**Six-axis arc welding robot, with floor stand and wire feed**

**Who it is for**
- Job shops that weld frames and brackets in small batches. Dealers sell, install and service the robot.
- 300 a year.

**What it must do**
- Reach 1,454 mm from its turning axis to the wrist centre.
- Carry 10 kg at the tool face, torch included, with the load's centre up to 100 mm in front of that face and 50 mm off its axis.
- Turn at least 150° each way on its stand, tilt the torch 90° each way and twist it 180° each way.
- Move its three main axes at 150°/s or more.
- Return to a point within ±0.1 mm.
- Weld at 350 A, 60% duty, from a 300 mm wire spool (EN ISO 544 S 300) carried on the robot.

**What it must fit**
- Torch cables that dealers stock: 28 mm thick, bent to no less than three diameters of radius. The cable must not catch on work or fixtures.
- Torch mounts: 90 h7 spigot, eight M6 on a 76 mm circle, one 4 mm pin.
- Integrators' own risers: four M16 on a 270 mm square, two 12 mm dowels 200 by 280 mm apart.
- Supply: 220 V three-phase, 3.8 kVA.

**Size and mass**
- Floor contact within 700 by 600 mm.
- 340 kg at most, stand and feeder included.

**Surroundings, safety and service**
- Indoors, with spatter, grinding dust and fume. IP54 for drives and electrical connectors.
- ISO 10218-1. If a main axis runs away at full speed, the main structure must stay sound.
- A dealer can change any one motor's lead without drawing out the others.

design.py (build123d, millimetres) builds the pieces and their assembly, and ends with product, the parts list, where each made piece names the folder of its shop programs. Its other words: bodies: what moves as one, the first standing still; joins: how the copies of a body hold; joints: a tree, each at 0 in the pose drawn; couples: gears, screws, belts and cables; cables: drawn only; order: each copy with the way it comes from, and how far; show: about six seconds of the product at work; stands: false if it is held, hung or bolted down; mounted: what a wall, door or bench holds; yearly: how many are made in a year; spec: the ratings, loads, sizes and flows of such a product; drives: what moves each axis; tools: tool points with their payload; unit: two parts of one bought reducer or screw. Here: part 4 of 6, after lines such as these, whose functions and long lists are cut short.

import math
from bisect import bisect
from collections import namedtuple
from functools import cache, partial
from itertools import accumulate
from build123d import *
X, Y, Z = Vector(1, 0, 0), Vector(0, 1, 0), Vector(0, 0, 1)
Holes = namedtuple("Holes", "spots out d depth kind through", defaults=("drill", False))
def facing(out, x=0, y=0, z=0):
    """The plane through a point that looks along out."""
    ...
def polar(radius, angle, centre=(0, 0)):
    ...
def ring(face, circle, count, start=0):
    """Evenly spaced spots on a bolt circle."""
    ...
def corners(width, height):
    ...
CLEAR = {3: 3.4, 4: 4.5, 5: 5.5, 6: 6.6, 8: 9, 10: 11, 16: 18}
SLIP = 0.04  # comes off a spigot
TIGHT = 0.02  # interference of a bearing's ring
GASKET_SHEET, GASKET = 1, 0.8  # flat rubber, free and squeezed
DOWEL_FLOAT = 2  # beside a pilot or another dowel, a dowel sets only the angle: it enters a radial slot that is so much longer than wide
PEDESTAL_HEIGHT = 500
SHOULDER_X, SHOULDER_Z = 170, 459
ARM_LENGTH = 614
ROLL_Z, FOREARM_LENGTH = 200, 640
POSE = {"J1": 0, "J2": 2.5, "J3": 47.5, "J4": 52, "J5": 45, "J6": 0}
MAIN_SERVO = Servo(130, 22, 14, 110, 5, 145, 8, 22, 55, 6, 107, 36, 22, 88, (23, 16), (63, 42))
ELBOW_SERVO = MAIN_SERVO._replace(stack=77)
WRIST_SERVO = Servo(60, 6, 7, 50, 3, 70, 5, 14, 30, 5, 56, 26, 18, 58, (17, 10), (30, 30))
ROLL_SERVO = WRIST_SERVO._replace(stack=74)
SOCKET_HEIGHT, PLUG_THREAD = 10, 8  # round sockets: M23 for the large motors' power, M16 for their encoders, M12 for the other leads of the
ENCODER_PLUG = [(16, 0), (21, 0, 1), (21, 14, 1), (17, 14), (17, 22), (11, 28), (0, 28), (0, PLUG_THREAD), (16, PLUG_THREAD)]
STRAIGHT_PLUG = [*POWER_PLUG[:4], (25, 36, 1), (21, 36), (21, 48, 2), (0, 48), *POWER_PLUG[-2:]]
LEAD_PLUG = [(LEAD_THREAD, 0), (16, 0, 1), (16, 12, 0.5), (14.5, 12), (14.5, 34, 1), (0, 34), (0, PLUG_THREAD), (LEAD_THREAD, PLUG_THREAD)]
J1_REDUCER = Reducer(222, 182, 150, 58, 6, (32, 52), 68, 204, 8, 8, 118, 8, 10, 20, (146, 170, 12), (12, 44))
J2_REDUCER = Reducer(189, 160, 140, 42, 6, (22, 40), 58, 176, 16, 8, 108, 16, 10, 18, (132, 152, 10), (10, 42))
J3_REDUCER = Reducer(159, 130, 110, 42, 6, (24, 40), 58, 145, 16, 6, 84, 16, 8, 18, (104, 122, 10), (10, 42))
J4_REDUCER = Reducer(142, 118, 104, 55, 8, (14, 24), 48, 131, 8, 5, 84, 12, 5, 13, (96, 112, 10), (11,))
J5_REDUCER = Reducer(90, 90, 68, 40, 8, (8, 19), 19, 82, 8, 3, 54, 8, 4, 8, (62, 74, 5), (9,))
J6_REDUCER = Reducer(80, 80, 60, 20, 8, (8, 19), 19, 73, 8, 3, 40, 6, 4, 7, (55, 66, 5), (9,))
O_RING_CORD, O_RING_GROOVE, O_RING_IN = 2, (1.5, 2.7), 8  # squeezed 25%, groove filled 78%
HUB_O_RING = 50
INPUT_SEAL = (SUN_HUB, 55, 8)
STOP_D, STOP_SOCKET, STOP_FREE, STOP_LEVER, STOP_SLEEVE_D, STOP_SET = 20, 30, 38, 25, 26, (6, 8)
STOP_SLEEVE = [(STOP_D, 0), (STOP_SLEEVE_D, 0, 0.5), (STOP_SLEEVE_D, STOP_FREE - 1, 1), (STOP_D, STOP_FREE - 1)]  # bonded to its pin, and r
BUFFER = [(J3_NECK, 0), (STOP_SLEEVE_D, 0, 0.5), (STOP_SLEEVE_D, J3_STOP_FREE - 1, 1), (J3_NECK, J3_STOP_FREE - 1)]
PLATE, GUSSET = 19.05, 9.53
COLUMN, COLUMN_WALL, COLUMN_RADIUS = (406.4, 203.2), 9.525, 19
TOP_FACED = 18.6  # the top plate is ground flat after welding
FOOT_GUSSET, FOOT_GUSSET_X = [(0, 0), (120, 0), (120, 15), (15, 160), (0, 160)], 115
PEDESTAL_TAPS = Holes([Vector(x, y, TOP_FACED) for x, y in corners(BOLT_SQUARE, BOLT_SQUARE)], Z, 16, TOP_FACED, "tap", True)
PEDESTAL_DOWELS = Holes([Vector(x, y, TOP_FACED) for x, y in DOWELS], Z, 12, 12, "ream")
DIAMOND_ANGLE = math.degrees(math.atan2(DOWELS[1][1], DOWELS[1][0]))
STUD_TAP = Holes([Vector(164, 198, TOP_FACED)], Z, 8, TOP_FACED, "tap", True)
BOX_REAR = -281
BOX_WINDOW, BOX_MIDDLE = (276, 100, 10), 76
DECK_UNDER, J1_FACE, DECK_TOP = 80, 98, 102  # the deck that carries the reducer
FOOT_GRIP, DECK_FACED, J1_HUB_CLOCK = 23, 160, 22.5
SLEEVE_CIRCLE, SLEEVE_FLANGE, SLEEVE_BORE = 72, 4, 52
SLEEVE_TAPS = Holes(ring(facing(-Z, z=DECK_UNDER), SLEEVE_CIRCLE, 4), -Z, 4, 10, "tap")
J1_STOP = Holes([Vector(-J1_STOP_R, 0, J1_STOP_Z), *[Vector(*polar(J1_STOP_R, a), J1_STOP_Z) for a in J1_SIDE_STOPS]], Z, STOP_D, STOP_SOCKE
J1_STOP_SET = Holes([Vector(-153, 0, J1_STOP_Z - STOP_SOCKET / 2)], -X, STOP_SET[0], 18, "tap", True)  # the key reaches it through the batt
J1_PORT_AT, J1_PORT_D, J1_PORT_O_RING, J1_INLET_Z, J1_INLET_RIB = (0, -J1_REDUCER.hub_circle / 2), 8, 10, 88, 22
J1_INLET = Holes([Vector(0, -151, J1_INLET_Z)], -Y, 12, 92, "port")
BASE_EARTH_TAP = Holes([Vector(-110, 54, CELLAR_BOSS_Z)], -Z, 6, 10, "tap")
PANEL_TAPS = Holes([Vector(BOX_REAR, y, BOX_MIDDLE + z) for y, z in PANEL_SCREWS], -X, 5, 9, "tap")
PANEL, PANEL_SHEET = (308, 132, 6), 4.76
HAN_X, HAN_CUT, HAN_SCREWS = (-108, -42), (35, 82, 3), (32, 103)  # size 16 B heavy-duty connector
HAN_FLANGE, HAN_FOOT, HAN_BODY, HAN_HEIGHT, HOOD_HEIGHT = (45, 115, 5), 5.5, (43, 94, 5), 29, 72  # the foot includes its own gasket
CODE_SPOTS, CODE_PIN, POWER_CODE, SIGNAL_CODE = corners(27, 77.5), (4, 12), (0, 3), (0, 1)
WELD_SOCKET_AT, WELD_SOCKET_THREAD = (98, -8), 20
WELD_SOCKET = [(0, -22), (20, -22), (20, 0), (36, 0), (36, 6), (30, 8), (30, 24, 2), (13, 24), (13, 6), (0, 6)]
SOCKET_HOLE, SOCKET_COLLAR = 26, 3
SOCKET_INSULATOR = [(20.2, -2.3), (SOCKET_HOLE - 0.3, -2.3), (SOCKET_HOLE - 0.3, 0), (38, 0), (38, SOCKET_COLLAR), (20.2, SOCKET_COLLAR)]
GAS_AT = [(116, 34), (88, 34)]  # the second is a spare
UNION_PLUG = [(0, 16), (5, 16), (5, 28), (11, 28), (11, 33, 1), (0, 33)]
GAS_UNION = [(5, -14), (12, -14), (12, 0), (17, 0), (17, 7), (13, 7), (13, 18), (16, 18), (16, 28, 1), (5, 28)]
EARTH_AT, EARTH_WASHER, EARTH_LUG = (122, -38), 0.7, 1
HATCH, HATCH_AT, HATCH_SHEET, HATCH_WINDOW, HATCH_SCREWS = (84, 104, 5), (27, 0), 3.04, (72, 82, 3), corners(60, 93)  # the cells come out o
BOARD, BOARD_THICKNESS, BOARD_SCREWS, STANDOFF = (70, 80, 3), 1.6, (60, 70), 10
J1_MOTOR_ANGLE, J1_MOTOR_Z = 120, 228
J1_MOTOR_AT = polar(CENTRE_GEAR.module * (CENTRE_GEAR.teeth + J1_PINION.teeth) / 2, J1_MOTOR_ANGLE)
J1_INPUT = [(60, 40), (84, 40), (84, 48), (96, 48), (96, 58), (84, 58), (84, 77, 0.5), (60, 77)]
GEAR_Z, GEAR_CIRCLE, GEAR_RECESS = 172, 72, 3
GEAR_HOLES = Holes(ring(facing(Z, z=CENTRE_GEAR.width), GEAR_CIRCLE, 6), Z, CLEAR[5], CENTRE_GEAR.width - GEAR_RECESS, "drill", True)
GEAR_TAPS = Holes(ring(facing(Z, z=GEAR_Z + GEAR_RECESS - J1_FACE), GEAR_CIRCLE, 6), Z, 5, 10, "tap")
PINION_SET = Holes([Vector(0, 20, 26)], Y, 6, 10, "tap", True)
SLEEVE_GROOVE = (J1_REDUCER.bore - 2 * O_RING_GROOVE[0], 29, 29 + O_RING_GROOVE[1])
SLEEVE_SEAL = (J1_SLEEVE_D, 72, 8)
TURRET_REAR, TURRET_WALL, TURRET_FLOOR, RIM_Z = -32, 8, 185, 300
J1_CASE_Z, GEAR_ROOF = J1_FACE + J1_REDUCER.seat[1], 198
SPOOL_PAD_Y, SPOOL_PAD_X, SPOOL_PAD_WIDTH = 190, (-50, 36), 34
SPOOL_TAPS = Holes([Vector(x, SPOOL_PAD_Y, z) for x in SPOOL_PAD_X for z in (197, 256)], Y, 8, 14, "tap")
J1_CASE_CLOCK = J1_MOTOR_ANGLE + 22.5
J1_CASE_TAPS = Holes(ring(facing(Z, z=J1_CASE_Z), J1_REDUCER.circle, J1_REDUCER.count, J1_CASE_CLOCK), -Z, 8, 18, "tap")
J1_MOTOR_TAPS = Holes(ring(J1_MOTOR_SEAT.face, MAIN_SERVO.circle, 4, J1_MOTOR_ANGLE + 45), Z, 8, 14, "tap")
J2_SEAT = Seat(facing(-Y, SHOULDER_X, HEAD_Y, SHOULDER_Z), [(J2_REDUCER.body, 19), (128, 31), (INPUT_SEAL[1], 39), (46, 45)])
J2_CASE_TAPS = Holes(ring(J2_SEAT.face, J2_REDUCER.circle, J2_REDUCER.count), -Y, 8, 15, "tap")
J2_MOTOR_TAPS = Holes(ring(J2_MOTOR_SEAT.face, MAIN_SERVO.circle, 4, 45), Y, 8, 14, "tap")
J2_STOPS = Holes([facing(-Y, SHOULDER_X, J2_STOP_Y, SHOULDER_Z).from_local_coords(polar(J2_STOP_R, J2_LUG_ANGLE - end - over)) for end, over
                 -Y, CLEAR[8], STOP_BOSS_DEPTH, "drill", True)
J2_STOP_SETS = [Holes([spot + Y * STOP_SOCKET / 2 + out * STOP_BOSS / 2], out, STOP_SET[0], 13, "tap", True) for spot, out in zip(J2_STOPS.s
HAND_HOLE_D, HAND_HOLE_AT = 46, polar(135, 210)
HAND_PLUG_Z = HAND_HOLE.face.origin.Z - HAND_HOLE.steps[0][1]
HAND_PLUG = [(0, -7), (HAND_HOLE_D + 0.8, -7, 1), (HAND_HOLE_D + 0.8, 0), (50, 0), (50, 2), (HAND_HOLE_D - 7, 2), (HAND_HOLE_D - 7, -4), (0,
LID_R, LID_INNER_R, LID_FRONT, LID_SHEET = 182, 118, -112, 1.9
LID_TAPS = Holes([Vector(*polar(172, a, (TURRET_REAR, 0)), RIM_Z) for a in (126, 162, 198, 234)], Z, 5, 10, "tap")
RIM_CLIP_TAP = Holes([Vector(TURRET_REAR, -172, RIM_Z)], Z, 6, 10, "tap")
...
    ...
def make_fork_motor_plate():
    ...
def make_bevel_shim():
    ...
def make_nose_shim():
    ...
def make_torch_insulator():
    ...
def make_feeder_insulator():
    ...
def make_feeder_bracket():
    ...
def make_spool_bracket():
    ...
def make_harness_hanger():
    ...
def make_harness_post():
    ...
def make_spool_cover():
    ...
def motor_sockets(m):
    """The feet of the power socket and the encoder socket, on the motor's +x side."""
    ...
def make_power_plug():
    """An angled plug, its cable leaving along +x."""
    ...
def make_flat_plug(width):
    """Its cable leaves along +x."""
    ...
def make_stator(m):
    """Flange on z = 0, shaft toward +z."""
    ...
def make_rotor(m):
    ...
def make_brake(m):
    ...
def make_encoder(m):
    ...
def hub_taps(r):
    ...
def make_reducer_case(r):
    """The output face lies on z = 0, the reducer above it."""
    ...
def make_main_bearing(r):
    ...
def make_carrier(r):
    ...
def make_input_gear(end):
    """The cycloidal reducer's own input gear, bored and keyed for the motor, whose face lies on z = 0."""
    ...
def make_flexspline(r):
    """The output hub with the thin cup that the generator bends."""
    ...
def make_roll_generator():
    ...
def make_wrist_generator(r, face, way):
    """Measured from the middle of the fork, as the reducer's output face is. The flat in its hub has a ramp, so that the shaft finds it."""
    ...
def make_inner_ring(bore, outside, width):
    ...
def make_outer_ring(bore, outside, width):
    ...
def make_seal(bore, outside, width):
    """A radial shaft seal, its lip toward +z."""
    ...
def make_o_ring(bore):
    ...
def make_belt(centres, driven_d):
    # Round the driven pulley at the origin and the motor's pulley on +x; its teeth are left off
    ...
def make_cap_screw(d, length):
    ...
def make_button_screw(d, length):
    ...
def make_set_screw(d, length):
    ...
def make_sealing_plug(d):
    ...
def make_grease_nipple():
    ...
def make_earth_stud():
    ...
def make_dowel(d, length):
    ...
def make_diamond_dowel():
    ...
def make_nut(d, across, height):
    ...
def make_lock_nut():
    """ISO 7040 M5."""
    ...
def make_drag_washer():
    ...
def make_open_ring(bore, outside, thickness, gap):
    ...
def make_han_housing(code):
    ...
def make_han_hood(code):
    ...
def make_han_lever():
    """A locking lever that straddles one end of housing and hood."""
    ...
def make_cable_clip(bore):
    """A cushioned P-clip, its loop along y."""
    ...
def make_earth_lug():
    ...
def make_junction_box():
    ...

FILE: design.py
def make_feeder_body():
    """The wire runs along x through the origin; the motor's axis is y."""
    with BuildPart() as body:
        sideways(flat(FEEDER_FRAME), *FEEDER_FRAME_Y)
        sideways(flat(FEEDER_RECESS), FEEDER_FRAME_Y[1], FEEDER_FRAME_Y[1] - 6, mode=Mode.SUBTRACT)
        turned(FEEDER_GEAR_CASE, facing(Y))
        for angle in FEEDER_RIB_ANGLES:
            raised(flat(FEEDER_RIB), Plane.XY.rotated((0, -angle, 0)), -2, 2)
        raised(pad(*FEEDER_FOOT, (0, FEEDER_FOOT_Y)), Plane.XY, FEEDER_SOLE, FEEDER_SOLE + FEEDER_FOOT_HEIGHT)
        for x in (FEEDER_HANDLE_X, FEEDER_OUTLET[2][1] - 13):
            sideways(pad(26, 32, 3, (x, 0)), -16, FEEDER_FRAME_Y[1] - 10)
        drilled(Holes([Vector(x, y, FEEDER_SOLE) for x, y in FEEDER_SCREWS], -Z, BUSHED_HOLE, FEEDER_FOOT_HEIGHT), *FEEDER_TAPS)
    return body.part


BRUSH_WAYS = [Plane.XZ.from_local_coords(polar(1, angle)) for angle in BRUSH_CAP_ANGLES]
BRUSH_TAPS = [Holes([Y * BRUSH_CAP_Y + out * BRUSH_CAP[2][1]], out, BRUSH_CAP[1][0], 9) for out in BRUSH_WAYS]
TIE_BOLT_GRIP = FEEDER_MOTOR[2][1] - FEEDER_MOTOR[0][1] - 2


def make_feeder_motor():
    face, bolts = FEEDER_MOTOR[0][1], side_view(FEEDER_TIE_BOLTS.spots)
    with BuildPart() as motor:
        turned(FEEDER_MOTOR, facing(Y))
        sideways(discs(CLEAR[5], *bolts), face, face + TIE_BOLT_GRIP, mode=Mode.SUBTRACT)
        sideways(discs(10, *bolts), face + TIE_BOLT_GRIP, FEEDER_MOTOR[-1][1], mode=Mode.SUBTRACT)
        drilled(*BRUSH_TAPS)
    return motor.part


VALVE_TAPS = Holes(ring(facing(-Z), VALVE_SCREWS, 2, 90), -Z, 4, 8, "tap")
PLUG_TAPS = Holes([X * x for x in FEEDER_PLUG_SCREWS], -Z, 4, 12, "tap")


def make_block(size, taps):
    with BuildPart() as block:
        extrude(pad(*size[:2], 3), size[2])
        fillet(block.faces().sort_by(Axis.Z)[-1].edges(), 2)
        drilled(taps)
    return block.part


def make_torch_mount():
    """Its screws go in through the windows, and the key through the holes in front of them. A hole and a slot take the adapter's dowels."""
    with BuildPart() as mount:
        turned(TORCH_MOUNT)
        with BuildSketch(Plane.XY.offset(MOUNT_FOOT)):
            with PolarLocations(MOUNT_CIRCLE / 2 + 6, 4, 22.5):
                SlotCenterToCenter(12, MOUNT_WINDOW)
            for angle in MOUNT_FLUTE_ANGLES:
                with PolarLocations(TORCH_MOUNT[1][0] / 2 + 1.5, 4, angle):
                    Circle(MOUNT_FLUTE / 2)
        extrude(amount=MOUNT_WINDOW_END - MOUNT_FOOT, mode=Mode.SUBTRACT)
        raised(discs(KEY_HOLE, *plan(MOUNT_TAPS.spots)), Plane.XY, MOUNT_WINDOW_END, NECK_START, mode=Mode.SUBTRACT)
        raised(discs(BUSHED_HOLE, *plan(MOUNT_TAPS.spots)), Plane.XY, 0, MOUNT_FOOT, mode=Mode.SUBTRACT)
        hole, slot = plan(MOUNT_PINS.spots)
        with BuildSketch():
            add(discs(MOUNT_PINS.d + SLIP, hole))
            with Locations(slot):
                SlotCenterToCenter(DOWEL_FLOAT, MOUNT_PINS.d + SLIP, MOUNT_PIN_ANGLE)
        extrude(amount=MOUNT_PINS.depth, mode=Mode.SUBTRACT)
    return mount.part


def neck_line():
    with BuildLine(Plane.YZ) as line:
        straight = Line((0, NECK_START), (0, NECK_START + NECK_STRAIGHT))
        centre = (-NECK_RADIUS, NECK_START + NECK_STRAIGHT)
        CenterArc(centre, NECK_RADIUS, 0, NECK_BEND)
        knee = polar(NECK_RADIUS, NECK_BEND, centre)
        end = Line(knee, polar(NECK_END, NECK_BEND + 90, knee))
    return line.wire(), Plane(straight @ 0), Plane(end @ 1, X, end % 1)


def make_torch_neck():
    path, start, end = neck_line()
    with BuildPart() as neck:
        with BuildSketch(start):
            Circle(NECK_D / 2)
            Circle(2.5, mode=Mode.SUBTRACT)
        sweep(path=path)
    return neck.part


def at(out, x=0, y=0, z=0, turn=0):
    return facing(out, x, y, z).location * Rot(Z=turn)


BASE = Pos(Z=PEDESTAL_HEIGHT) * Rot(Z=180)
TURRET = BASE * Rot(Z=POSE["J1"])
ARM = TURRET * Pos(SHOULDER_X, 0, SHOULDER_Z) * Rot(Y=POSE["J2"])
ELBOW = ARM * Pos(Z=ARM_LENGTH) * Rot(Y=POSE["J3"])
FORK = ELBOW * Pos(FOREARM_LENGTH, 0, ROLL_Z) * Rot(X=POSE["J4"])
WRIST = FORK * Rot(Y=POSE["J5"])
NOSE = WRIST * at(X)
FLANGE = NOSE * Rot(Z=POSE["J6"])
FRAMES = {"base": BASE, "turret": TURRET, "arm": ARM, "elbow": ELBOW, "forearm": FORK, "wrist": WRIST, "flange": FLANGE}

TOP = BASE * Pos(Z=-TOP_FACED)
PLATE_AT = BASE * at(-X, BOX_REAR - GASKET, 0, BOX_MIDDLE, 180)
HATCH_PLACE = PLATE_AT * Pos(*HATCH_AT, PANEL_SHEET + GASKET)
HANGER_PLACE, POST_PLACE = BASE * HANGER.face.location, TURRET * POST.face.location
HARNESS_CLIPS = [*[HANGER_PLACE * at(-Z, *spot, turn=turn) for spot, turn in zip(HANGER.clips, (-90, 0, 0))], POST_PLACE * at(-Z, *POST.clips[0])]
J1_HUB = BASE * at(Z, z=J1_FACE, turn=J1_HUB_CLOCK)
J1_CASE = TURRET * at(Z, z=J1_FACE, turn=J1_CASE_CLOCK)
J1_GEAR = TURRET * at(Z, z=J1_FACE, turn=J1_MOTOR_ANGLE)
J1_SHAFT = TURRET * at(-Z, *J1_MOTOR_AT, J1_MOTOR_Z, -J1_MOTOR_ANGLE)
J1_MOTOR = J1_SHAFT * Rot(Z=-90)
J1_PINION_AT = J1_SHAFT * at(-Z, z=J1_MOTOR_Z - GEAR_Z + 1)
J2_CASE, J2_HUB = TURRET * at(Y, SHOULDER_X, CARRIER_Y, SHOULDER_Z), ARM * at(Y, y=CARRIER_Y)
J2_MOTOR = TURRET * at(-Y, SHOULDER_X, 0, SHOULDER_Z, -90)
J3_CASE, J3_HUB = ELBOW * at(Y, y=CARRIER_Y), ARM * at(Y, 0, CARRIER_Y, ARM_LENGTH)
J3_MOTOR = ELBOW * at(-Y, y=J3_MOTOR_Y, turn=90)
J2_SUN_END, J3_SUN_END = -CARRIER_Y - 2, J3_MOTOR_Y - CARRIER_Y - 2
STOP_PINS = [BASE * at(Z, *J1_STOP.spots[0]), *[TURRET * at(-Y, *spot) for spot in J2_STOPS.spots]]
ELBOW_STOPS = [ELBOW * at(-Y, *spot) for spot in J3_STOPS]
STOP_SETS = [(BASE, J1_STOP_SET), *[(TURRET, holes) for holes in J2_STOP_SETS], *[(ELBOW, holes) for holes in J3_STOP_SETS]]
TIE_SPOT, *PLAIN_SPOTS = sorted(J3_MOTOR_TAPS.spots, key=lambda spot: spot.X - spot.Z)
JUNCTION_BOX = ELBOW * at(-Y, JUNCTION_X, JUNCTION_Y, ROLL_Z)
LEAD_PLUGS = [JUNCTION_BOX * socket.offset(SOCKET_HEIGHT - PLUG_THREAD).location for socket in JUNCTION_SOCKETS]
ROLL = ELBOW * at(-X, z=ROLL_Z)
J4_CASE, J4_HUB = ROLL * Pos(Z=-J4_FACE), FORK * at(-X, J4_FACE - FOREARM_LENGTH)
J4_MOTOR = ROLL * Pos(ROLL_MOTOR_Y, 0, -ROLL_MOTOR_X)
ROLL_BELT = ROLL * Pos(Z=PULLEY_OUT - ROLL_MOTOR_X)
TUBE = ELBOW * at(X, TUBE_X, 0, ROLL_Z)
ROLL_LID = ROLL * Pos(Z=GASKET - CASE_REAR)
ROOT = FORK * at(X, ROOT_BUSH_X)
BEAM = {s: FORK * at(Y * s) for s in (1, -1)}
BAY_MOTOR = {s: FORK * at(Y * s, x, s * WRIST_MOTOR_Y, WRIST_MOTOR_Z, 90 - 90 * s) for s, x in WRIST_MOTOR_X.items()}
BAY_GROMMETS = [FORK * at(-Z, *spot, turn) for spot, turn in zip(BAY_HOLE.spots, (0, 180))]
WRIST_MOTORS = [J4_MOTOR * Rot(Z=90), BAY_MOTOR[1], BAY_MOTOR[-1]]
LARGE_MOTORS = [(J1_MOTOR, MAIN_SERVO, 180), (J2_MOTOR, MAIN_SERVO, 180), (J3_MOTOR, ELBOW_SERVO, 180)]  # with the turn of the power plug
POWER_PLUGS, ENCODER_PLUGS = ([place * motor_sockets(m)[k].location * at(Z, z=SOCKET_HEIGHT - PLUG_THREAD, turn=turn) for place, m, turn in LARGE_MOTORS] for k in (0, 1))
FLAT_PLUGS = [place * socket.location for place, m in zip(WRIST_MOTORS, (ROLL_SERVO, WRIST_SERVO, WRIST_SERVO)) for socket in motor_sockets(m)]
PULLEYS = [m * Pos(Z=PULLEY_OUT) for m in WRIST_MOTORS] + [BEAM[s] * Pos(Z=WRIST_MOTOR_Y + PULLEY_OUT) for s in (1, -1)]
BELT_SHIFT = (PULLEY_FACE - BELT_WIDTH) / 2
FORK_BELT = {s: BEAM[s] * at(Z, z=WRIST_MOTOR_Y + PULLEY_OUT + BELT_SHIFT, turn=-s * math.degrees(math.atan2(WRIST_MOTOR_Z, x))) for s, x in WRIST_MOTOR_X.items()}
J5_CASE, J5_HUB = WRIST * at(-Y, y=FORK_GAP, turn=22.5), FORK * at(-Y, y=FORK_GAP)
EAR = WRIST * at(-Y)
J6_CASE = EAR * Pos(Z=J6_FACE)
TORCH = FLANGE * Pos(Z=MOUNT_X)
TORCH_END = TORCH * neck_line()[2].location
BRACKET = ELBOW * at(-Y, y=BRACKET_Y)
FEEDER = ELBOW * Pos(FEEDER_X, 0, ROLL_Z)
VALVE_PLACE = ELBOW * Pos(*VALVE_AT, SHELF_Z)
PLUG_PLACE = BRACKET * at(Z, *FEEDER_PLUG_AT, BRACKET_SHEET, FEEDER_PLUG_ANGLE)
PORT = ELBOW * at(-Y, PORT_AT[0], PORT_Y + LID_SHEET, PORT_AT[1])
HOLDER = TURRET * at(Y, y=SPOOL_PAD_Y, turn=180)
SPOOL = HOLDER * Pos(*SPOOL_AT, SPOOL_SHEET)
BUSH = HOLDER * fold_plane(SPOOL_FOLDS[0], SPOOL_SHEET, SPOOL_RADIUS).location * Pos(*COUPLING_AT)
WASHER = 4
EARTH_POINTS = [PLATE_AT * at(-Z, *EARTH_AT), BASE * at(-Z, *BASE_EARTH_TAP.spots[0]), ARM * at(-Y, *ARM_EARTH_TAP.spots[0], -120), ELBOW * at(Z, *RAIL_TAPS.spots[0], 90)]

FEEDER_BOLTS = Holes([Vector(x, y, FEEDER_SOLE - INSULATOR - BRACKET_SHEET) for x, y in FEEDER_SCREWS], Z, 5, 0)
FEEDER_GRIP = BRACKET_SHEET + INSULATOR + FEEDER_FOOT_HEIGHT
O_RINGS = {**{f"{axis} O-ring": r.body - 2 * O_RING_GROOVE[0] for axis, r in (("J1", J1_REDUCER), ("J2", J2_REDUCER), ("J3", J3_REDUCER))},
           "Sleeve O-ring": SLEEVE_GROOVE[0], "Motor O-ring": MAIN_SERVO.pilot, "Hub O-ring": HUB_O_RING, "Port O-ring": J1_PORT_O_RING}

LOW_HEADS = ("J5 hub screw", "Trunnion screw")  # they lie under the pulleys
BRIGHT_HEADS = ("Port screw", "Feeder motor screw", "Spare fixing screw", "Torch screw")
# Socket screws, class 12.9 (low heads 10.9), all set with medium threadlocker, which also seals those in through holes.
# Each row: body, frame of the tapped holes, the holes, height of the head over them, length
SCREWS = {
    "Foot bolt": ("base", TOP, PEDESTAL_TAPS, FOOT_GRIP, 40),
    "J1 hub screw": ("base", J1_HUB, hub_taps(J1_REDUCER), J1_FACE - DECK_UNDER, 35),
    "Sleeve screw": ("base", BASE, SLEEVE_TAPS, SLEEVE_FLANGE, 12),
    "Plate screw": ("base", BASE, PANEL_TAPS, GASKET + PANEL_SHEET, 12),
    "Connector screw": ("base", PLATE_AT, HAN_TAPS, HAN_FOOT, 10),
    "Earth screw": ("base", PLATE_AT, EARTH_TAP, 0, 14),
    "Base earth screw": ("base", BASE, BASE_EARTH_TAP, EARTH_WASHER + EARTH_LUG, 10),
    "Hanger screw": ("base", BASE, stay_taps(HANGER), STAY_SHEET, 16),
    "Harness clip screw": ("base", HANGER_PLACE, clip_taps(HANGER), CLIP_BAND, 10),
    "Hatch screw": ("base", PLATE_AT, HATCH_TAPS, GASKET + HATCH_SHEET, 8),
    "Board screw": ("base", HATCH_PLACE, BOARD_POSTS, BOARD_THICKNESS, 6),
    "J1 case screw": ("turret", TURRET, J1_CASE_TAPS, J1_REDUCER.seat[1] - J1_REDUCER.seat[0], 35),
    "Centre gear screw": ("J1 input", J1_GEAR, GEAR_TAPS, GEAR_HOLES.depth, 20),
    "J1 motor screw": ("turret", TURRET, J1_MOTOR_TAPS, MAIN_SERVO.flange, 25),
    "J2 case screw": ("turret", TURRET, J2_CASE_TAPS, J2_REDUCER.seat[1] - J2_REDUCER.seat[0], 30),
    "J2 motor screw": ("turret", TURRET, J2_MOTOR_TAPS, MAIN_SERVO.flange, 25),
    "J2 gear screw": ("J2 rotor", J2_MOTOR, Holes([Z * MAIN_SERVO.reach], Z, 6, 18), J2_SUN_END - MAIN_SERVO.reach, 45),
    "Post screw": ("turret", TURRET, stay_taps(POST), STAY_SHEET, 16),
    "Post clip screw": ("turret", POST_PLACE, clip_taps(POST), CLIP_BAND, 10),
    "Rim clip screw": ("turret", TURRET, RIM_CLIP_TAP, CLIP_BAND, 10),
    "Lid screw": ("turret", TURRET, LID_TAPS, LID_SHEET, 10),
    "Spool bracket screw": ("turret", TURRET, SPOOL_TAPS, SPOOL_SHEET, 16),
    "Spindle screw": ("turret", SPOOL, SPINDLE_TAP, SPOOL_SHEET + WASHER + SPINDLE[0][1], 20),
    "Bush screw": ("turret", BUSH, BUSH_HOLES._replace(d=4), 0, 16),
    "J2 hub screw": ("arm", J2_HUB, hub_taps(J2_REDUCER), CARRIER_Y - ARM_POCKET_Y + RING_SHEET, 45),
    "J3 hub screw": ("arm", J3_HUB, hub_taps(J3_REDUCER), CARRIER_Y - ARM_POCKET_Y + RING_SHEET, 45),
    "Clip screw": ("arm", ARM, CLIP_TAPS, CLIP_BAND, 10),
    "Trunk clip screw": ("arm", ARM, TRUNK_TAPS, CLIP_BAND, 10),
    "Arm earth screw": ("arm", ARM, ARM_EARTH_TAP, EARTH_WASHER + EARTH_LUG, 10),
    "Elbow earth screw": ("elbow", ELBOW, RAIL_TAPS._replace(spots=RAIL_TAPS.spots[:1]), EARTH_WASHER + EARTH_LUG, 12),
    "J3 case screw": ("elbow", ELBOW, J3_CASE_TAPS, J3_REDUCER.seat[1] - J3_REDUCER.seat[0], 30),
    "J3 motor screw": ("elbow", ELBOW, J3_MOTOR_TAPS._replace(spots=PLAIN_SPOTS), ELBOW_SERVO.flange, 30),
    "Tie plate screw": ("elbow", ELBOW, J3_MOTOR_TAPS._replace(spots=[TIE_SPOT]), ELBOW_SERVO.flange + LID_SHEET, 30),
    "J3 gear screw": ("J3 rotor", J3_MOTOR, Holes([Z * MAIN_SERVO.reach], Z, 6, 18), J3_SUN_END - MAIN_SERVO.reach, 70),
    "J4 case screw": ("elbow", ELBOW, J4_CASE_TAPS, J4_REDUCER.seat[1] - J4_REDUCER.seat[0], 20),
    "Roll tube screw": ("J4 input", J4_CASE, WAVE_TAPS, TUBE_FLANGE, 12),
    "Roll pulley screw": ("J4 input", TUBE, TUBE_TAPS, ROLL_PULLEY_HOLES.depth, 20),
    "J4 motor screw": ("elbow", J4_MOTOR, MOTOR_PLATE_TAPS, WRIST_SERVO.flange, 12),
    "J4 plate screw": ("elbow", ELBOW, ROLL_PLATE_TAPS, MOTOR_SHEET, 12),
    "Roll cover screw": ("elbow", ELBOW, CASE_TAPS, COVER_GRIP + GASKET, 12),
    "Lead bush screw": ("elbow", ROLL_LID, LEAD_BUSH_TAPS, LEAD_BUSH_FLANGE, 12),
    "Port screw": ("elbow", ELBOW, PORT_TAPS, LID_SHEET, 10),
    "Junction screw": ("elbow", ELBOW, JUNCTION_TAPS, 3, 10),
    "Feeder bracket screw": ("elbow", ELBOW, BRACKET_TAPS, BRACKET_SHEET, 16),
    "Spare fixing screw": ("elbow", BRACKET, SPARE_FIXING._replace(d=5), 0, 12),
    "Feeder screw": ("elbow", FEEDER, FEEDER_BOLTS, FEEDER_GRIP + BUSH_STACK, 30),
    "Feeder motor screw": ("elbow", FEEDER, FEEDER_TIE_BOLTS, TIE_BOLT_GRIP, 35),
    "Valve screw": ("elbow", VALVE_PLACE, VALVE_TAPS, BRACKET_SHEET, 10),
    "Feeder plug screw": ("elbow", PLUG_PLACE, PLUG_TAPS, BRACKET_SHEET, 14),
    "Root screw": ("forearm", FORK, ROOT_HOLES._replace(out=X, d=5), ROOT_HOLES.depth, 25),
    "J5 motor screw": ("forearm", BAY_MOTOR[1], MOTOR_PLATE_TAPS, WRIST_SERVO.flange, 12),
    "J6 motor screw": ("forearm", BAY_MOTOR[-1], MOTOR_PLATE_TAPS, WRIST_SERVO.flange, 12),
    "J5 plate screw": ("forearm", FORK, FORK_PLATE_TAPS[1], MOTOR_SHEET, 14),
    "J6 plate screw": ("forearm", FORK, FORK_PLATE_TAPS[-1], MOTOR_SHEET, 14),
    "J5 hub screw": ("forearm", J5_HUB, hub_taps(J5_REDUCER), FORK_FLOOR - FORK_GAP + TRUNNION_FLANGE, 16),
    "Trunnion screw": ("forearm", FORK, TRUNNION_FIXINGS[-1], TRUNNION_FLANGE, 8),
    "J5 generator screw": ("J5 input", BEAM[1], GENERATOR_TAP, DRAW_SEAT - GENERATOR_TAP.spots[0].Z, 45),
    "J6 generator screw": ("J6 input", BEAM[-1], GENERATOR_TAP, DRAW_SEAT - GENERATOR_TAP.spots[0].Z, 45),
    "Left cover screw": ("forearm", FORK, FORK_TAPS[1], COVER_GRIP + GASKET, 10),
    "Right cover screw": ("forearm", FORK, FORK_TAPS[-1], COVER_GRIP + GASKET, 10),
    "J5 case screw": ("wrist", WRIST, J5_CASE_TAPS, J5_REDUCER.length - J5_REDUCER.lip, 16),
    "J6 case screw": ("wrist", EAR, J6_CASE_TAPS._replace(out=-Z), EAR_CAP_FACE - J6_FACE - J6_REDUCER.lip, 16),
    "Ear cap screw": ("wrist", WRIST, EAR_TAPS, EAR_CAP_HOLES.depth - EAR_CAP_SPOTS.depth, 10),
    "Nose cap screw": ("wrist", WRIST, NOSE_TAPS, SHIM + NOSE_CAP_HOLES.depth - NOSE_CAP_SPOTS.depth, 16),
    "Bevel screw": ("J6 pinion", J6_CASE, hub_taps(J6_REDUCER), BEVEL_HOLES.depth + SHIM, 12),
    "Adapter screw": ("flange", FLANGE, FLANGE_TAPS, ADAPTER_HOLES.depth - ADAPTER_SPOTS.depth, 12),
    "Torch screw": ("flange", FLANGE, MOUNT_TAPS, INSULATOR + MOUNT_FOOT + BUSH_STACK, 25),
}


def on(frame, holes, lift=0):
    return [frame * at(holes.out, *(spot + holes.out * lift)) for spot in holes.spots]


def many(piece, *places):
    return [place * piece for place in places]


def screws(name):
    body, frame, holes, grip, length = SCREWS[name]
    return many((make_button_screw if name in LOW_HEADS else make_cap_screw)(holes.d, length), *on(frame, holes, grip))


def against(pin, frame, holes):
    """A set screw's place when its tip bears on a stop pin."""
    mouth = on(frame, holes)[0]
    reach = math.hypot(*tuple((pin.inverse() * mouth).position)[:2])
    return mouth * Pos(Z=(STOP_D - SLIP) / 2 + STOP_SET[1] - reach)


def races(r, case):
    return many(make_main_bearing(r), *[case * Pos(Z=z) for z in r.races])


if __name__ == "__main__":
    sides = [Rot(Z=turn) * Pos(Y=COLUMN[1] / 2) for turn in (0, 180)]
    hans = [PLATE_AT * Pos(x, 0, PANEL_SHEET) for x in HAN_X]
    input_bearings = [BEAM[s] * Pos(Z=INPUT_BEARING_Y + k * INPUT_BEARING[2]) for s in (1, -1) for k in (1, 0)]
    flange_bearings = [NOSE * Pos(Z=FLANGE_BEARING_X + k * FLANGE_BEARING[2]) for k in (1, 0)]
    grease_ports = [place for frame, ports in ((TURRET, J2_GREASE), (ELBOW, J3_GREASE), (ARM, [ARM_VENTS]), (WRIST, [J5_GREASE[1], J6_GREASE[0]]))
                    for port in ports for place in on(frame, port, -0.5)]
    bushes = [*on(FLANGE, MOUNT_TAPS, INSULATOR + MOUNT_FOOT), *on(FEEDER, FEEDER_BOLTS, FEEDER_GRIP)]
    assembly = Compound(children=[
        Pos(0, 0, 0) * make_pedestal_foot(),  # Pedestal foot-1
        Pos(Z=PLATE) * make_pedestal_column(),  # Pedestal column-1
        TOP * make_pedestal_top(),  # Pedestal top-1
        *many(make_foot_gusset(), *[side * at(X, k * FOOT_GUSSET_X - GUSSET / 2, 0, PLATE) for side in sides for k in (1, -1)]),  # Foot gusset
        *many(make_top_gusset(), *[side * at(X, -GUSSET / 2, 0, PEDESTAL_HEIGHT - TOP_FACED) for side in sides]),  # Top gusset
        on(TOP, PEDESTAL_DOWELS, -PEDESTAL_DOWELS.depth)[0] * make_dowel(12, 24),  # Foot dowel-1
        on(TOP, PEDESTAL_DOWELS)[1] * Rot(Z=DIAMOND_ANGLE) * make_diamond_dowel(),  # Diamond dowel-1
        *many(make_earth_stud(), *on(TOP, STUD_TAP)),  # Earth stud
        BASE * make_base(),  # Base-1
        PLATE_AT * Pos(Z=-GASKET) * make_plate_gasket(),  # Plate gasket-1
        PLATE_AT * make_connector_plate(),  # Connector plate-1
        hans[0] * make_han_housing(POWER_CODE),  # Connector housing-1
        hans[0] * Pos(Z=HAN_HEIGHT) * make_han_hood(POWER_CODE),  # Connector hood-1
        *many(make_han_lever(), *[hans[0] * at(Z, z=HAN_HEIGHT, turn=turn) for turn in (0, 180)]),  # Connector lock
        hans[1] * make_han_housing(SIGNAL_CODE),  # Signal housing-1
        hans[1] * Pos(Z=HAN_HEIGHT) * make_han_hood(SIGNAL_CODE),  # Signal hood-1
        *many(make_han_lever(), *[hans[1] * at(Z, z=HAN_HEIGHT, turn=turn) for turn in (0, 180)]),  # Signal lock
        *many(make_round(SOCKET_INSULATOR), PLATE_AT * Pos(*WELD_SOCKET_AT, PANEL_SHEET), PLATE_AT * at(-Z, *WELD_SOCKET_AT)),  # Socket insulator
        PLATE_AT * Pos(*WELD_SOCKET_AT, PANEL_SHEET + SOCKET_COLLAR) * make_round(WELD_SOCKET),  # Welding socket-1
        PLATE_AT * at(-Z, *WELD_SOCKET_AT, -SOCKET_COLLAR) * make_nut(WELD_SOCKET_THREAD, 27, 6),  # Welding socket nut-1
        *many(make_round(GAS_UNION), *[PLATE_AT * Pos(*spot, PANEL_SHEET) for spot in GAS_AT]),  # Gas union
        *many(make_nut(12, 17, 4), *[PLATE_AT * at(-Z, *spot) for spot in GAS_AT]),  # Gas union nut
        PLATE_AT * Pos(*GAS_AT[1], PANEL_SHEET) * make_round(UNION_PLUG),  # Union plug-1
        *many(make_round(band(6.4, 11, 0, EARTH_WASHER)), *EARTH_POINTS),  # Earth lock washer
        *many(make_earth_lug(), *[place * Pos(Z=EARTH_WASHER) for place in EARTH_POINTS]),  # Earth lug
        EARTH_POINTS[0] * Pos(Z=EARTH_WASHER + EARTH_LUG) * make_nut(6, 10, 5.2),  # Earth nut-1
        HATCH_PLACE * Pos(Z=-GASKET) * make_hatch_gasket(),  # Hatch gasket-1
        HATCH_PLACE * make_battery_hatch(),  # Battery hatch-1
        *many(make_round(band(3, STANDOFF_HOLES.d, 0, STANDOFF)), *on(HATCH_PLACE, BOARD_POSTS, -STANDOFF)),  # Standoff
        HATCH_PLACE * at(-Z, z=HATCH_SHEET - STANDOFF) * make_battery_board(),  # Battery board-1
        HANGER_PLACE * make_harness_hanger(),  # Harness hanger-1
        POST_PLACE * make_harness_post(),  # Harness post-1
        *many(make_cable_clip(HARNESS_BORE), *HARNESS_CLIPS),  # Harness clip
        *many(make_stop_pin(), *STOP_PINS),  # Stop pin
        *many(make_round(STOP_SLEEVE), *STOP_PINS),  # Stop sleeve
        *many(make_elbow_stop_pin(), *ELBOW_STOPS),  # Elbow stop pin
        *many(make_round(BUFFER), *ELBOW_STOPS),  # Stop buffer
        *many(make_set_screw(*STOP_SET), *[against(pin, *tap) for pin, tap in zip(STOP_PINS + ELBOW_STOPS, STOP_SETS)]),  # Stop set screw
        BASE * Pos(*J1_PORT_AT, J1_FACE - O_RING_GROOVE[0] / 2) * make_o_ring(O_RINGS["Port O-ring"]),  # Port O-ring-1
        *many(make_sealing_plug(J1_INLET.d), *on(BASE, J1_INLET)),  # Inlet plug
        J1_HUB * make_carrier(J1_REDUCER),  # J1 carrier-1
        J1_CASE * make_reducer_case(J1_REDUCER),  # J1 case-1
        *races(J1_REDUCER, J1_CASE),  # J1 main bearing
        J1_CASE * Pos(Z=J1_REDUCER.seat[1] + O_RING_IN) * make_o_ring(O_RINGS["J1 O-ring"]),  # J1 O-ring-1

        J1_GEAR * make_round(J1_INPUT, GEAR_TAPS),  # J1 input hub-1
        J1_GEAR * Pos(Z=GEAR_Z - J1_FACE) * make_centre_gear(),  # Centre gear-1
        BASE * Pos(Z=DECK_UNDER - SLEEVE_FLANGE) * make_j1_sleeve(),  # J1 sleeve-1
        BASE * Pos(Z=DECK_UNDER - SLEEVE_FLANGE + sum(SLEEVE_GROOVE[1:]) / 2) * make_o_ring(O_RINGS["Sleeve O-ring"]),  # Sleeve O-ring-1
        TURRET * at(-Z, z=GEAR_ROOF + SLEEVE_SEAL[2]) * make_seal(*SLEEVE_SEAL),  # Sleeve seal-1
        TURRET * make_turret(),  # Turret-1
        TURRET * Pos(Z=RIM_Z) * make_turret_lid(),  # Turret lid-1
        TURRET * Pos(*HAND_HOLE_AT, HAND_PLUG_Z) * make_round(HAND_PLUG),  # Hand hole plug-1
        *many(make_stator(MAIN_SERVO), J1_MOTOR, J2_MOTOR),  # Main stator
        *many(make_rotor(MAIN_SERVO), J1_SHAFT, J2_MOTOR),  # Main rotor
        *many(make_brake(MAIN_SERVO), J1_MOTOR, J2_MOTOR),  # Main brake
        *many(make_encoder(MAIN_SERVO), J1_MOTOR, J2_MOTOR),  # Main encoder
        *many(make_power_plug(), *POWER_PLUGS),  # Motor plug
        *many(make_round(ENCODER_PLUG), *ENCODER_PLUGS),  # Encoder plug
        J1_MOTOR * Pos(Z=O_RING_GROOVE[0] / 2) * make_o_ring(O_RINGS["Motor O-ring"]),  # Motor O-ring-1
        J1_PINION_AT * make_j1_pinion(),  # J1 pinion-1
        J1_PINION_AT * at(Y, 0, MAIN_SERVO.shaft / 2 + 8, PINION_SET.spots[0].Z) * make_set_screw(6, 8),  # Pinion set screw-1
        J2_CASE * make_reducer_case(J2_REDUCER),  # J2 case-1
        J2_HUB * make_carrier(J2_REDUCER),  # J2 carrier-1
        *races(J2_REDUCER, J2_CASE),  # J2 main bearing
        J2_CASE * Pos(Z=J2_REDUCER.seat[1] + O_RING_IN) * make_o_ring(O_RINGS["J2 O-ring"]),  # J2 O-ring-1
        J2_MOTOR * make_input_gear(J2_SUN_END),  # J2 input gear-1
        *many(make_seal(*INPUT_SEAL), *[frame * seat.face.location * Pos(Z=-seat.steps[2][1]) for frame, seat in ((TURRET, J2_SEAT), (ELBOW, J3_SEAT))]),  # Input seal
        *many(make_set_screw(8, 8), *grease_ports),  # Grease plug
        *many(make_sealing_plug(J1_GREASE.d), *on(TURRET, J1_GREASE), *on(WRIST, J6_GREASE[1])),  # Sealing plug
        ARM * make_lower_arm(),  # Lower arm-1
        *many(make_dowel(CARRIER_DOWEL.d, 2 * CARRIER_DOWEL.depth), *on(ARM, ARM_DOWELS, -CARRIER_DOWEL.depth)),  # Hub dowel
        ARM * at(-Y, y=ARM_POCKET_Y) * make_shoulder_ring(),  # Shoulder ring-1
        ARM * at(-Y, 0, ARM_POCKET_Y, ARM_LENGTH) * make_elbow_ring(),  # Elbow ring-1
        *many(make_o_ring(O_RINGS["Hub O-ring"]), *[hub * Pos(Z=-O_RING_GROOVE[0] / 2) for hub in (J2_HUB, J3_HUB)]),  # Hub O-ring
        *many(make_cable_clip(CLIP_BORE), *on(ARM, CLIP_TAPS), *on(TURRET, RIM_CLIP_TAP)),  # Cable clip
        *many(make_cable_clip(TRUNK_BORE), *on(ARM, TRUNK_TAPS)),  # Trunk clip
        ELBOW * make_elbow_housing(),  # Elbow housing-1
        J3_CASE * make_reducer_case(J3_REDUCER),  # J3 case-1
        J3_HUB * make_carrier(J3_REDUCER),  # J3 carrier-1
        *races(J3_REDUCER, J3_CASE),  # J3 main bearing
        J3_CASE * Pos(Z=J3_REDUCER.seat[1] + O_RING_IN) * make_o_ring(O_RINGS["J3 O-ring"]),  # J3 O-ring-1
        J3_MOTOR * make_input_gear(J3_SUN_END),  # J3 input gear-1
        J3_MOTOR * make_stator(ELBOW_SERVO),  # Elbow stator-1
        J3_MOTOR * make_rotor(ELBOW_SERVO),  # Elbow rotor-1
        J3_MOTOR * make_brake(ELBOW_SERVO),  # Elbow brake-1
        J3_MOTOR * make_encoder(ELBOW_SERVO),  # Elbow encoder-1
        ELBOW * at(Y, *(TIE_SPOT + Y * ELBOW_SERVO.flange), -135) * make_tie_plate(),  # Tie plate-1
        PORT * make_port_cover(),  # Port cover-1
        PORT * make_round(GROMMET),  # Grommet-1
        JUNCTION_BOX * make_junction_box(),  # Junction box-1
        LEAD_PLUGS[0] * make_round(STRAIGHT_PLUG),  # Elbow lead plug-1
        *many(make_round(LEAD_PLUG), *LEAD_PLUGS[2::2]),  # Power lead plug
        *many(make_round(LEAD_PLUG), *LEAD_PLUGS[1::2]),  # Encoder lead plug
        J4_CASE * make_reducer_case(J4_REDUCER),  # J4 circular spline-1
        J4_HUB * make_flexspline(J4_REDUCER),  # J4 flexspline-1
        J4_CASE * make_roll_generator(),  # J4 wave generator-1
        *races(J4_REDUCER, J4_CASE),  # J4 crossed roller
        TUBE * make_roll_tube(),  # Roll tube-1
        TUBE * Pos(Z=ROLL_BEARING_X - TUBE_X) * make_inner_ring(*ROLL_BEARING),  # Roll bearing inner-1
        TUBE * Pos(Z=ROLL_BEARING_X - TUBE_X) * make_outer_ring(*ROLL_BEARING),  # Roll bearing outer-1
        ROLL_BELT * make_roll_pulley(),  # Roll pulley-1
        ROLL_BELT * Pos(Z=BELT_SHIFT) * make_belt(ROLL_MOTOR_Y, ROLL_PULLEY_D),  # J4 belt-1
        J4_MOTOR * make_roll_motor_plate(),  # Roll motor plate-1
        J4_MOTOR * Pos(Z=-COLLAR_FOAM - 0.5) * make_motor_collar(),  # Motor collar-1
        ROLL * Pos(Z=-CASE_REAR) * make_roll_gasket(),  # Roll gasket-1
        ROLL_LID * make_roll_cover(),  # Roll cover-1
        ROLL_LID * Pos(Z=ROLL_COVER_DEPTH - ROLL_COVER_SEAT.steps[0][1]) * make_seal(*ROLL_SEAL),  # Roll seal-1
        ROLL_LID * Pos(Z=ROLL_COVER_DEPTH) * make_lead_bush(),  # Lead bush-1
        J4_HUB * make_roll_sleeve(),  # Roll sleeve-1
        ROOT * make_root_bush(),  # Root bush-1
        ROOT * at(-Z, z=GUIDE_GRIP) * make_guide_tube(),  # Guide tube-1
        WRIST_MOTORS[0] * make_stator(ROLL_SERVO),  # Roll stator-1
        WRIST_MOTORS[0] * make_rotor(ROLL_SERVO),  # Roll rotor-1
        WRIST_MOTORS[0] * make_brake(ROLL_SERVO),  # Roll brake-1
        WRIST_MOTORS[0] * make_encoder(ROLL_SERVO),  # Roll encoder-1
        *many(make_stator(WRIST_SERVO), *BAY_MOTOR.values()),  # Wrist stator
        *many(make_rotor(WRIST_SERVO), *BAY_MOTOR.values()),  # Wrist rotor
        *many(make_brake(WRIST_SERVO), *BAY_MOTOR.values()),  # Wrist brake
        *many(make_encoder(WRIST_SERVO), *BAY_MOTOR.values()),  # Wrist encoder
        *many(make_flat_plug(WRIST_SERVO.sockets[0]), *FLAT_PLUGS[::2]),  # Wrist plug
        *many(make_flat_plug(WRIST_SERVO.sockets[1]), *FLAT_PLUGS[1::2]),  # Wrist encoder plug
        *many(make_belt_pulley(), *PULLEYS),  # Belt pulley
        *many(make_pulley_flange(), *PULLEYS[:3]),  # Pulley flange
        *many(make_set_screw(4, 10), *[place * at(Y, 0, WRIST_SERVO.shaft / 2 + 10, PULLEY_SET.spots[0].Z) for place in PULLEYS]),  # Pulley set screw
        FORK * make_forearm(),  # Forearm-1
        *many(make_round(BAY_GROMMET, *BAY_LEADS), *BAY_GROMMETS),  # Bay grommet
        *many(make_fork_motor_plate(), *BAY_MOTOR.values()),  # Fork motor plate
        FORK_BELT[1] * make_belt(BELT_CENTRES[1], PULLEY_D),  # J5 belt-1
        FORK_BELT[-1] * make_belt(BELT_CENTRES[-1], PULLEY_D),  # J6 belt-1
        *many(make_fork_gasket(), *[BEAM[-1] * Pos(Z=z) for z in (-FORK_SEAM - GASKET_SHEET, FORK_SEAM)]),  # Fork gasket
        BEAM[1] * Pos(Z=FORK_SEAM + GASKET) * make_left_fork_cover(),  # Left fork cover-1
        BEAM[-1] * Pos(Z=FORK_SEAM + GASKET) * make_right_fork_cover(),  # Right fork cover-1
        *many(make_trunnion(), *BEAM.values()),  # Trunnion
        *many(make_input_shaft(), *BEAM.values()),  # Input shaft
        *many(make_seal(*TRUNNION_SEAL), *[beam * at(-Z, z=FORK_FLOOR + TRUNNION_FLANGE) for beam in BEAM.values()]),  # Trunnion seal
        *many(make_generator_nut(), *BEAM.values()),  # Generator nut
        *many(make_inner_ring(*INPUT_BEARING), *input_bearings),  # Input bearing inner
        *many(make_outer_ring(*INPUT_BEARING), *input_bearings),  # Input bearing outer
        *many(make_open_ring(8, 16, 1, 6.5), *[beam * Pos(Z=INPUT_BEARING_Y - 1) for beam in BEAM.values()]),  # Input clip
        *many(make_open_ring(19.5, TRUNNION_GROOVE[0], 1, 5), *[beam * at(-Z, z=INPUT_BEARING_Y) for beam in BEAM.values()]),  # Trunnion circlip
        *many(make_plate(key_slot(*INPUT_KEY, 0), INPUT_KEY[1]), *[beam * at(X, KEY_SEAT, 0, INPUT_KEY_Y) for beam in BEAM.values()]),  # Input key
        WRIST * make_wrist_housing(),  # Wrist housing-1
        *many(make_grease_nipple(), *on(WRIST, J5_GREASE[0])),  # Grease nipple
        J5_CASE * make_reducer_case(J5_REDUCER),  # J5 circular spline-1
        J5_HUB * make_flexspline(J5_REDUCER),  # J5 flexspline-1
        BEAM[1] * make_wrist_generator(J5_REDUCER, FORK_GAP, -1),  # J5 wave generator-1
        *races(J5_REDUCER, J5_CASE),  # J5 crossed roller
        J6_CASE * make_reducer_case(J6_REDUCER),  # J6 circular spline-1
        J6_CASE * make_flexspline(J6_REDUCER),  # J6 flexspline-1
        BEAM[-1] * make_wrist_generator(J6_REDUCER, J6_FACE, 1),  # J6 wave generator-1
        *races(J6_REDUCER, J6_CASE),  # J6 crossed roller
        EAR * make_ear_cap(),  # Ear cap-1
        EAR * Pos(Z=-EAR_RIGHT) * make_inner_ring(*SUPPORT_BEARING),  # Support bearing inner-1
        EAR * Pos(Z=-EAR_RIGHT) * make_outer_ring(*SUPPORT_BEARING),  # Support bearing outer-1
        EAR * Pos(Z=J6_FACE - SHIM) * make_bevel_shim(),  # Bevel shim-1
        EAR * make_bevel_pinion(),  # Bevel pinion-1
        FLANGE * make_flange_shaft(),  # Flange shaft-1
        *many(make_inner_ring(*FLANGE_BEARING), *flange_bearings),  # Flange bearing inner
        *many(make_outer_ring(*FLANGE_BEARING), *flange_bearings),  # Flange bearing outer
        FLANGE * at(-Z, z=FLANGE_BEARING_X) * make_open_ring(RING_GROOVE[0], 86, 2.5, 6),  # Flange circlip-1
        NOSE * Pos(Z=NOSE_X) * make_nose_shim(),  # Nose shim-1
        NOSE * make_nose_cap(),  # Nose cap-1
        NOSE * at(-Z, z=NOSE_CAP[-1][1] + FLANGE_SEAL[2]) * make_seal(*FLANGE_SEAL),  # Flange seal-1
        NOSE * make_wrist_liner(),  # Wrist liner-1
        FLANGE * at(-Z, z=BUSH_X) * make_seal(*LINER_SEAL),  # Liner seal-1
        FLANGE * make_flange_bush(),  # Flange bush-1
        *many(make_dowel(4, 16), *on(FLANGE, FLANGE_PIN, -FLANGE_PIN.depth)),  # Flange dowel
        FLANGE * make_torch_adapter(),  # Torch adapter-1
        *many(make_dowel(MOUNT_PINS.d + TIGHT / 2, 16), *on(FLANGE, MOUNT_PINS, -MOUNT_PINS.depth)),  # Torch dowel
        FLANGE * Pos(Z=ADAPTER_FACE) * make_torch_insulator(),  # Torch insulator-1
        TORCH * make_torch_mount(),  # Torch mount-1
        *many(make_round(INSULATING_BUSH), *bushes),  # Insulating bush
        *many(make_round(band(*BUSH_WASHER)), *[bush * Pos(Z=BUSH_COLLAR) for bush in bushes]),  # Bush washer
        TORCH * make_torch_neck(),  # Torch neck-1
        TORCH_END * make_round(NOZZLE),  # Gas nozzle-1
        TORCH_END * make_round(CONTACT_TIP),  # Contact tip-1
        BRACKET * make_feeder_bracket(),  # Feeder bracket-1
        FEEDER * Pos(Z=FEEDER_SOLE - INSULATOR) * make_feeder_insulator(),  # Feeder insulator-1
        FEEDER * make_feeder_body(),  # Feeder body-1
        *many(make_lock_nut(), *on(FEEDER, FEEDER_BOLTS._replace(out=-Z)), *on(BRACKET, SPARE_FIXING._replace(out=Z), BRACKET_SHEET)),  # Feeder nut
        FEEDER * make_feeder_motor(),  # Feeder motor-1
        *many(make_round(BRUSH_CAP), *[FEEDER * at(out, y=BRUSH_CAP_Y) for out in BRUSH_WAYS]),  # Feeder terminal
        *many(make_round(FEED_ROLL), *[FEEDER * at(Y, x, 0, z) for x, z in corners(*FEED_ROLLS)]),  # Feed roll
        FEEDER * at(X) * make_round(FEEDER_OUTLET),  # Feeder outlet-1
        FEEDER * at(-X) * make_round(FEEDER_INLET),  # Feeder inlet-1
        FEEDER * Pos(X=FEEDER_HANDLE_X) * make_round(FEEDER_HANDLE),  # Feeder tensioner-1
        VALVE_PLACE * make_block(VALVE, VALVE_TAPS),  # Gas valve-1
        PLUG_PLACE * make_block(FEEDER_PLUG, PLUG_TAPS),  # Feeder plug-1
        HOLDER * make_spool_bracket(),  # Spool bracket-1
        HOLDER * Pos(COVER_PIN.spots[0]) * make_dowel(COVER_PIN.d, 12),  # Cover pin-1
        SPOOL * Rot(Z=WIRE_GAP_ANGLE) * make_spool_cover(),  # Spool cover-1
        SPOOL * Pos(Z=CUP_WALL) * make_round(band(SPINDLE_SEAT, SPINDLE_FLANGE - 2, 0, GASKET_SHEET)),  # Cover washer-1
        SPOOL * make_spool_spindle(),  # Spool spindle-1
        SPOOL * at(-Z, z=-SPOOL_SHEET) * make_round(band(10.5, 28, 0, WASHER)),  # Spindle washer-1
        SPOOL * make_spool_hub(),  # Spool hub-1
        SPOOL * Pos(HUB_PIN.spots[0]) * make_dowel(HUB_PIN.d, 24),  # Spool pin-1
        SPOOL * Pos(Z=HUB_END - DRAG_PRELOAD) * make_drag_washer(),  # Drag washer-1
        SPOOL * Pos(Z=SPINDLE_SHOULDER) * make_drag_nut(),  # Drag nut-1
        BUSH * make_coupling_bush(),  # Coupling bush-1
        BUSH * Pos(Z=BUSH_HEIGHT) * make_round(COUPLING),  # Conduit coupling-1
        *screws("Foot bolt"),  # Foot bolt
        *screws("J1 hub screw"),  # J1 hub screw
        *screws("Sleeve screw"),  # Sleeve screw
        *screws("Plate screw"),  # Plate screw
        *screws("Connector screw"),  # Connector screw
        *screws("Earth screw"),  # Earth screw
        *screws("Base earth screw"),  # Base earth screw
        *screws("Hanger screw"),  # Hanger screw
        *screws("Harness clip screw"),  # Harness clip screw
        *screws("Hatch screw"),  # Hatch screw
        *screws("Board screw"),  # Board screw
        *screws("J1 case screw"),  # J1 case screw
        *screws("Centre gear screw"),  # Centre gear screw
        *screws("J1 motor screw"),  # J1 motor screw
        *screws("J2 case screw"),  # J2 case screw
        *screws("J2 motor screw"),  # J2 motor screw
        *screws("J2 gear screw"),  # J2 gear screw
        *screws("Post screw"),  # Post screw
        *screws("Post clip screw"),  # Post clip screw
        *screws("Rim clip screw"),  # Rim clip screw
        *screws("Lid screw"),  # Lid screw
        *screws("Spool bracket screw"),  # Spool bracket screw
        *screws("Spindle screw"),  # Spindle screw
        *screws("Bush screw"),  # Bush screw
        *screws("J2 hub screw"),  # J2 hub screw
        *screws("J3 hub screw"),  # J3 hub screw
        *screws("Clip screw"),  # Clip screw
        *screws("Trunk clip screw"),  # Trunk clip screw
        *screws("Arm earth screw"),  # Arm earth screw
        *screws("Elbow earth screw"),  # Elbow earth screw
        *screws("J3 case screw"),  # J3 case screw
        *screws("J3 motor screw"),  # J3 motor screw
        *screws("Tie plate screw"),  # Tie plate screw
        *screws("J3 gear screw"),  # J3 gear screw
        *screws("J4 case screw"),  # J4 case screw
        *screws("Roll tube screw"),  # Roll tube screw
        *screws("Roll pulley screw"),  # Roll pulley screw
        *screws("J4 motor screw"),  # J4 motor screw
        *screws("J4 plate screw"),  # J4 plate screw
        *screws("Roll cover screw"),  # Roll cover screw
        *screws("Lead bush screw"),  # Lead bush screw
        *screws("Port screw"),  # Port screw
        *screws("Junction screw"),  # Junction screw
        *screws("Feeder bracket screw"),  # Feeder bracket screw
        *screws("Spare fixing screw"),  # Spare fixing screw
        *screws("Feeder screw"),  # Feeder screw
        *screws("Feeder motor screw"),  # Feeder motor screw
        *screws("Valve screw"),  # Valve screw
        *screws("Feeder plug screw"),  # Feeder plug screw

        *screws("Root screw"),  # Root screw
        *screws("J5 motor screw"),  # J5 motor screw
        *screws("J6 motor screw"),  # J6 motor screw
        *screws("J5 plate screw"),  # J5 plate screw
        *screws("J6 plate screw"),  # J6 plate screw
        *screws("J5 hub screw"),  # J5 hub screw
        *screws("Trunnion screw"),  # Trunnion screw
        *screws("J5 generator screw"),  # J5 generator screw
        *screws("J6 generator screw"),  # J6 generator screw
        *screws("Left cover screw"),  # Left cover screw
        *screws("Right cover screw"),  # Right cover screw
        *screws("J5 case screw"),  # J5 case screw
        *screws("J6 case screw"),  # J6 case screw
        *screws("Ear cap screw"),  # Ear cap screw
        *screws("Nose cap screw"),  # Nose cap screw
        *screws("Bevel screw"),  # Bevel screw
        *screws("Adapter screw"),  # Adapter screw
        *screws("Torch screw"),  # Torch screw
    ])


# ================================================================ Cables
# Supply, all from the cabinet through the two heavy-duty connectors (X1 power and brakes, X2 signals), which differ in insert, gender and coding pins, so that they cannot be crossed:
#   220 V three-phase from six servo amplifiers, 3.8 kVA in all. Peak currents: J1 and J2 28 A on 2.5 mm2, J3 15 A on 1.5 mm2, J4 8 A (2.6 A rated), J5 and J6 5 A on 0.5 mm2.
#   J1 and J2 take two contacts a phase. J1 to J3 have M23 plugs of 30 A, J3 at both ends of its lead; J4 to J6 have M12 plugs of 8 A at the junction box.
#   Each amplifier is fused in the cabinet and trips on its motor's overload.
#   Earth: a core in each power cable, which earths turret and forearm through their motors' machined seats. Plate, base, lower arm and elbow have leads and screws of their own.
#   24 V, 4 A from the brake relays: a pair in each motor's power cable. The two-channel stop relay cuts the amplifiers and this rail, so the brakes close.
#   5 V, 1 A from the amplifiers' encoder inputs: a screened cable to each encoder. 3.6 V, 0.3 mA from the battery board keeps their turn counts.
#   24 V, 5 A from the welder: feeder motor and gas valve, in the feeder cable, which also brings the torch's collision switch back to the stop relay.
#   Welding current, 350 A at 60% duty on 70 mm2 (rated 400 A at that duty), from the socket on the base to the feeder's outlet and on through the torch cable; it returns through the work.
# All that passes J1, the welding cable and the gas hose too, is robot torsion grade, rated 360 degrees a metre each way for 5 million cycles, and is greased where it twists.
# The motors' cables there have thin-wall ETFE cores, PTFE tape, spiral screens and polyurethane sheaths.
# J1 and J2 have their own cables. J3 to J6 share a power trunk of 24 cores and an encoder trunk of four screened sets under one sheath, as far as the junction box
def way(frame, direction):
    return list((frame * Pos(Vector(direction).normalized())).position - frame.position)


def leg(body, *stations):
    """Stations (point, heading) of a cable, given in a link's frame."""
    return [(body, (FRAMES[body] * Pos(point)).position, Vector(way(FRAMES[body], heading))) for point, heading in stations]


def into(body, plug, outlet, out):
    """The station at which a cable enters a plug."""
    return [(body, (plug * Pos(outlet)).position, Vector(way(plug, -out)))]
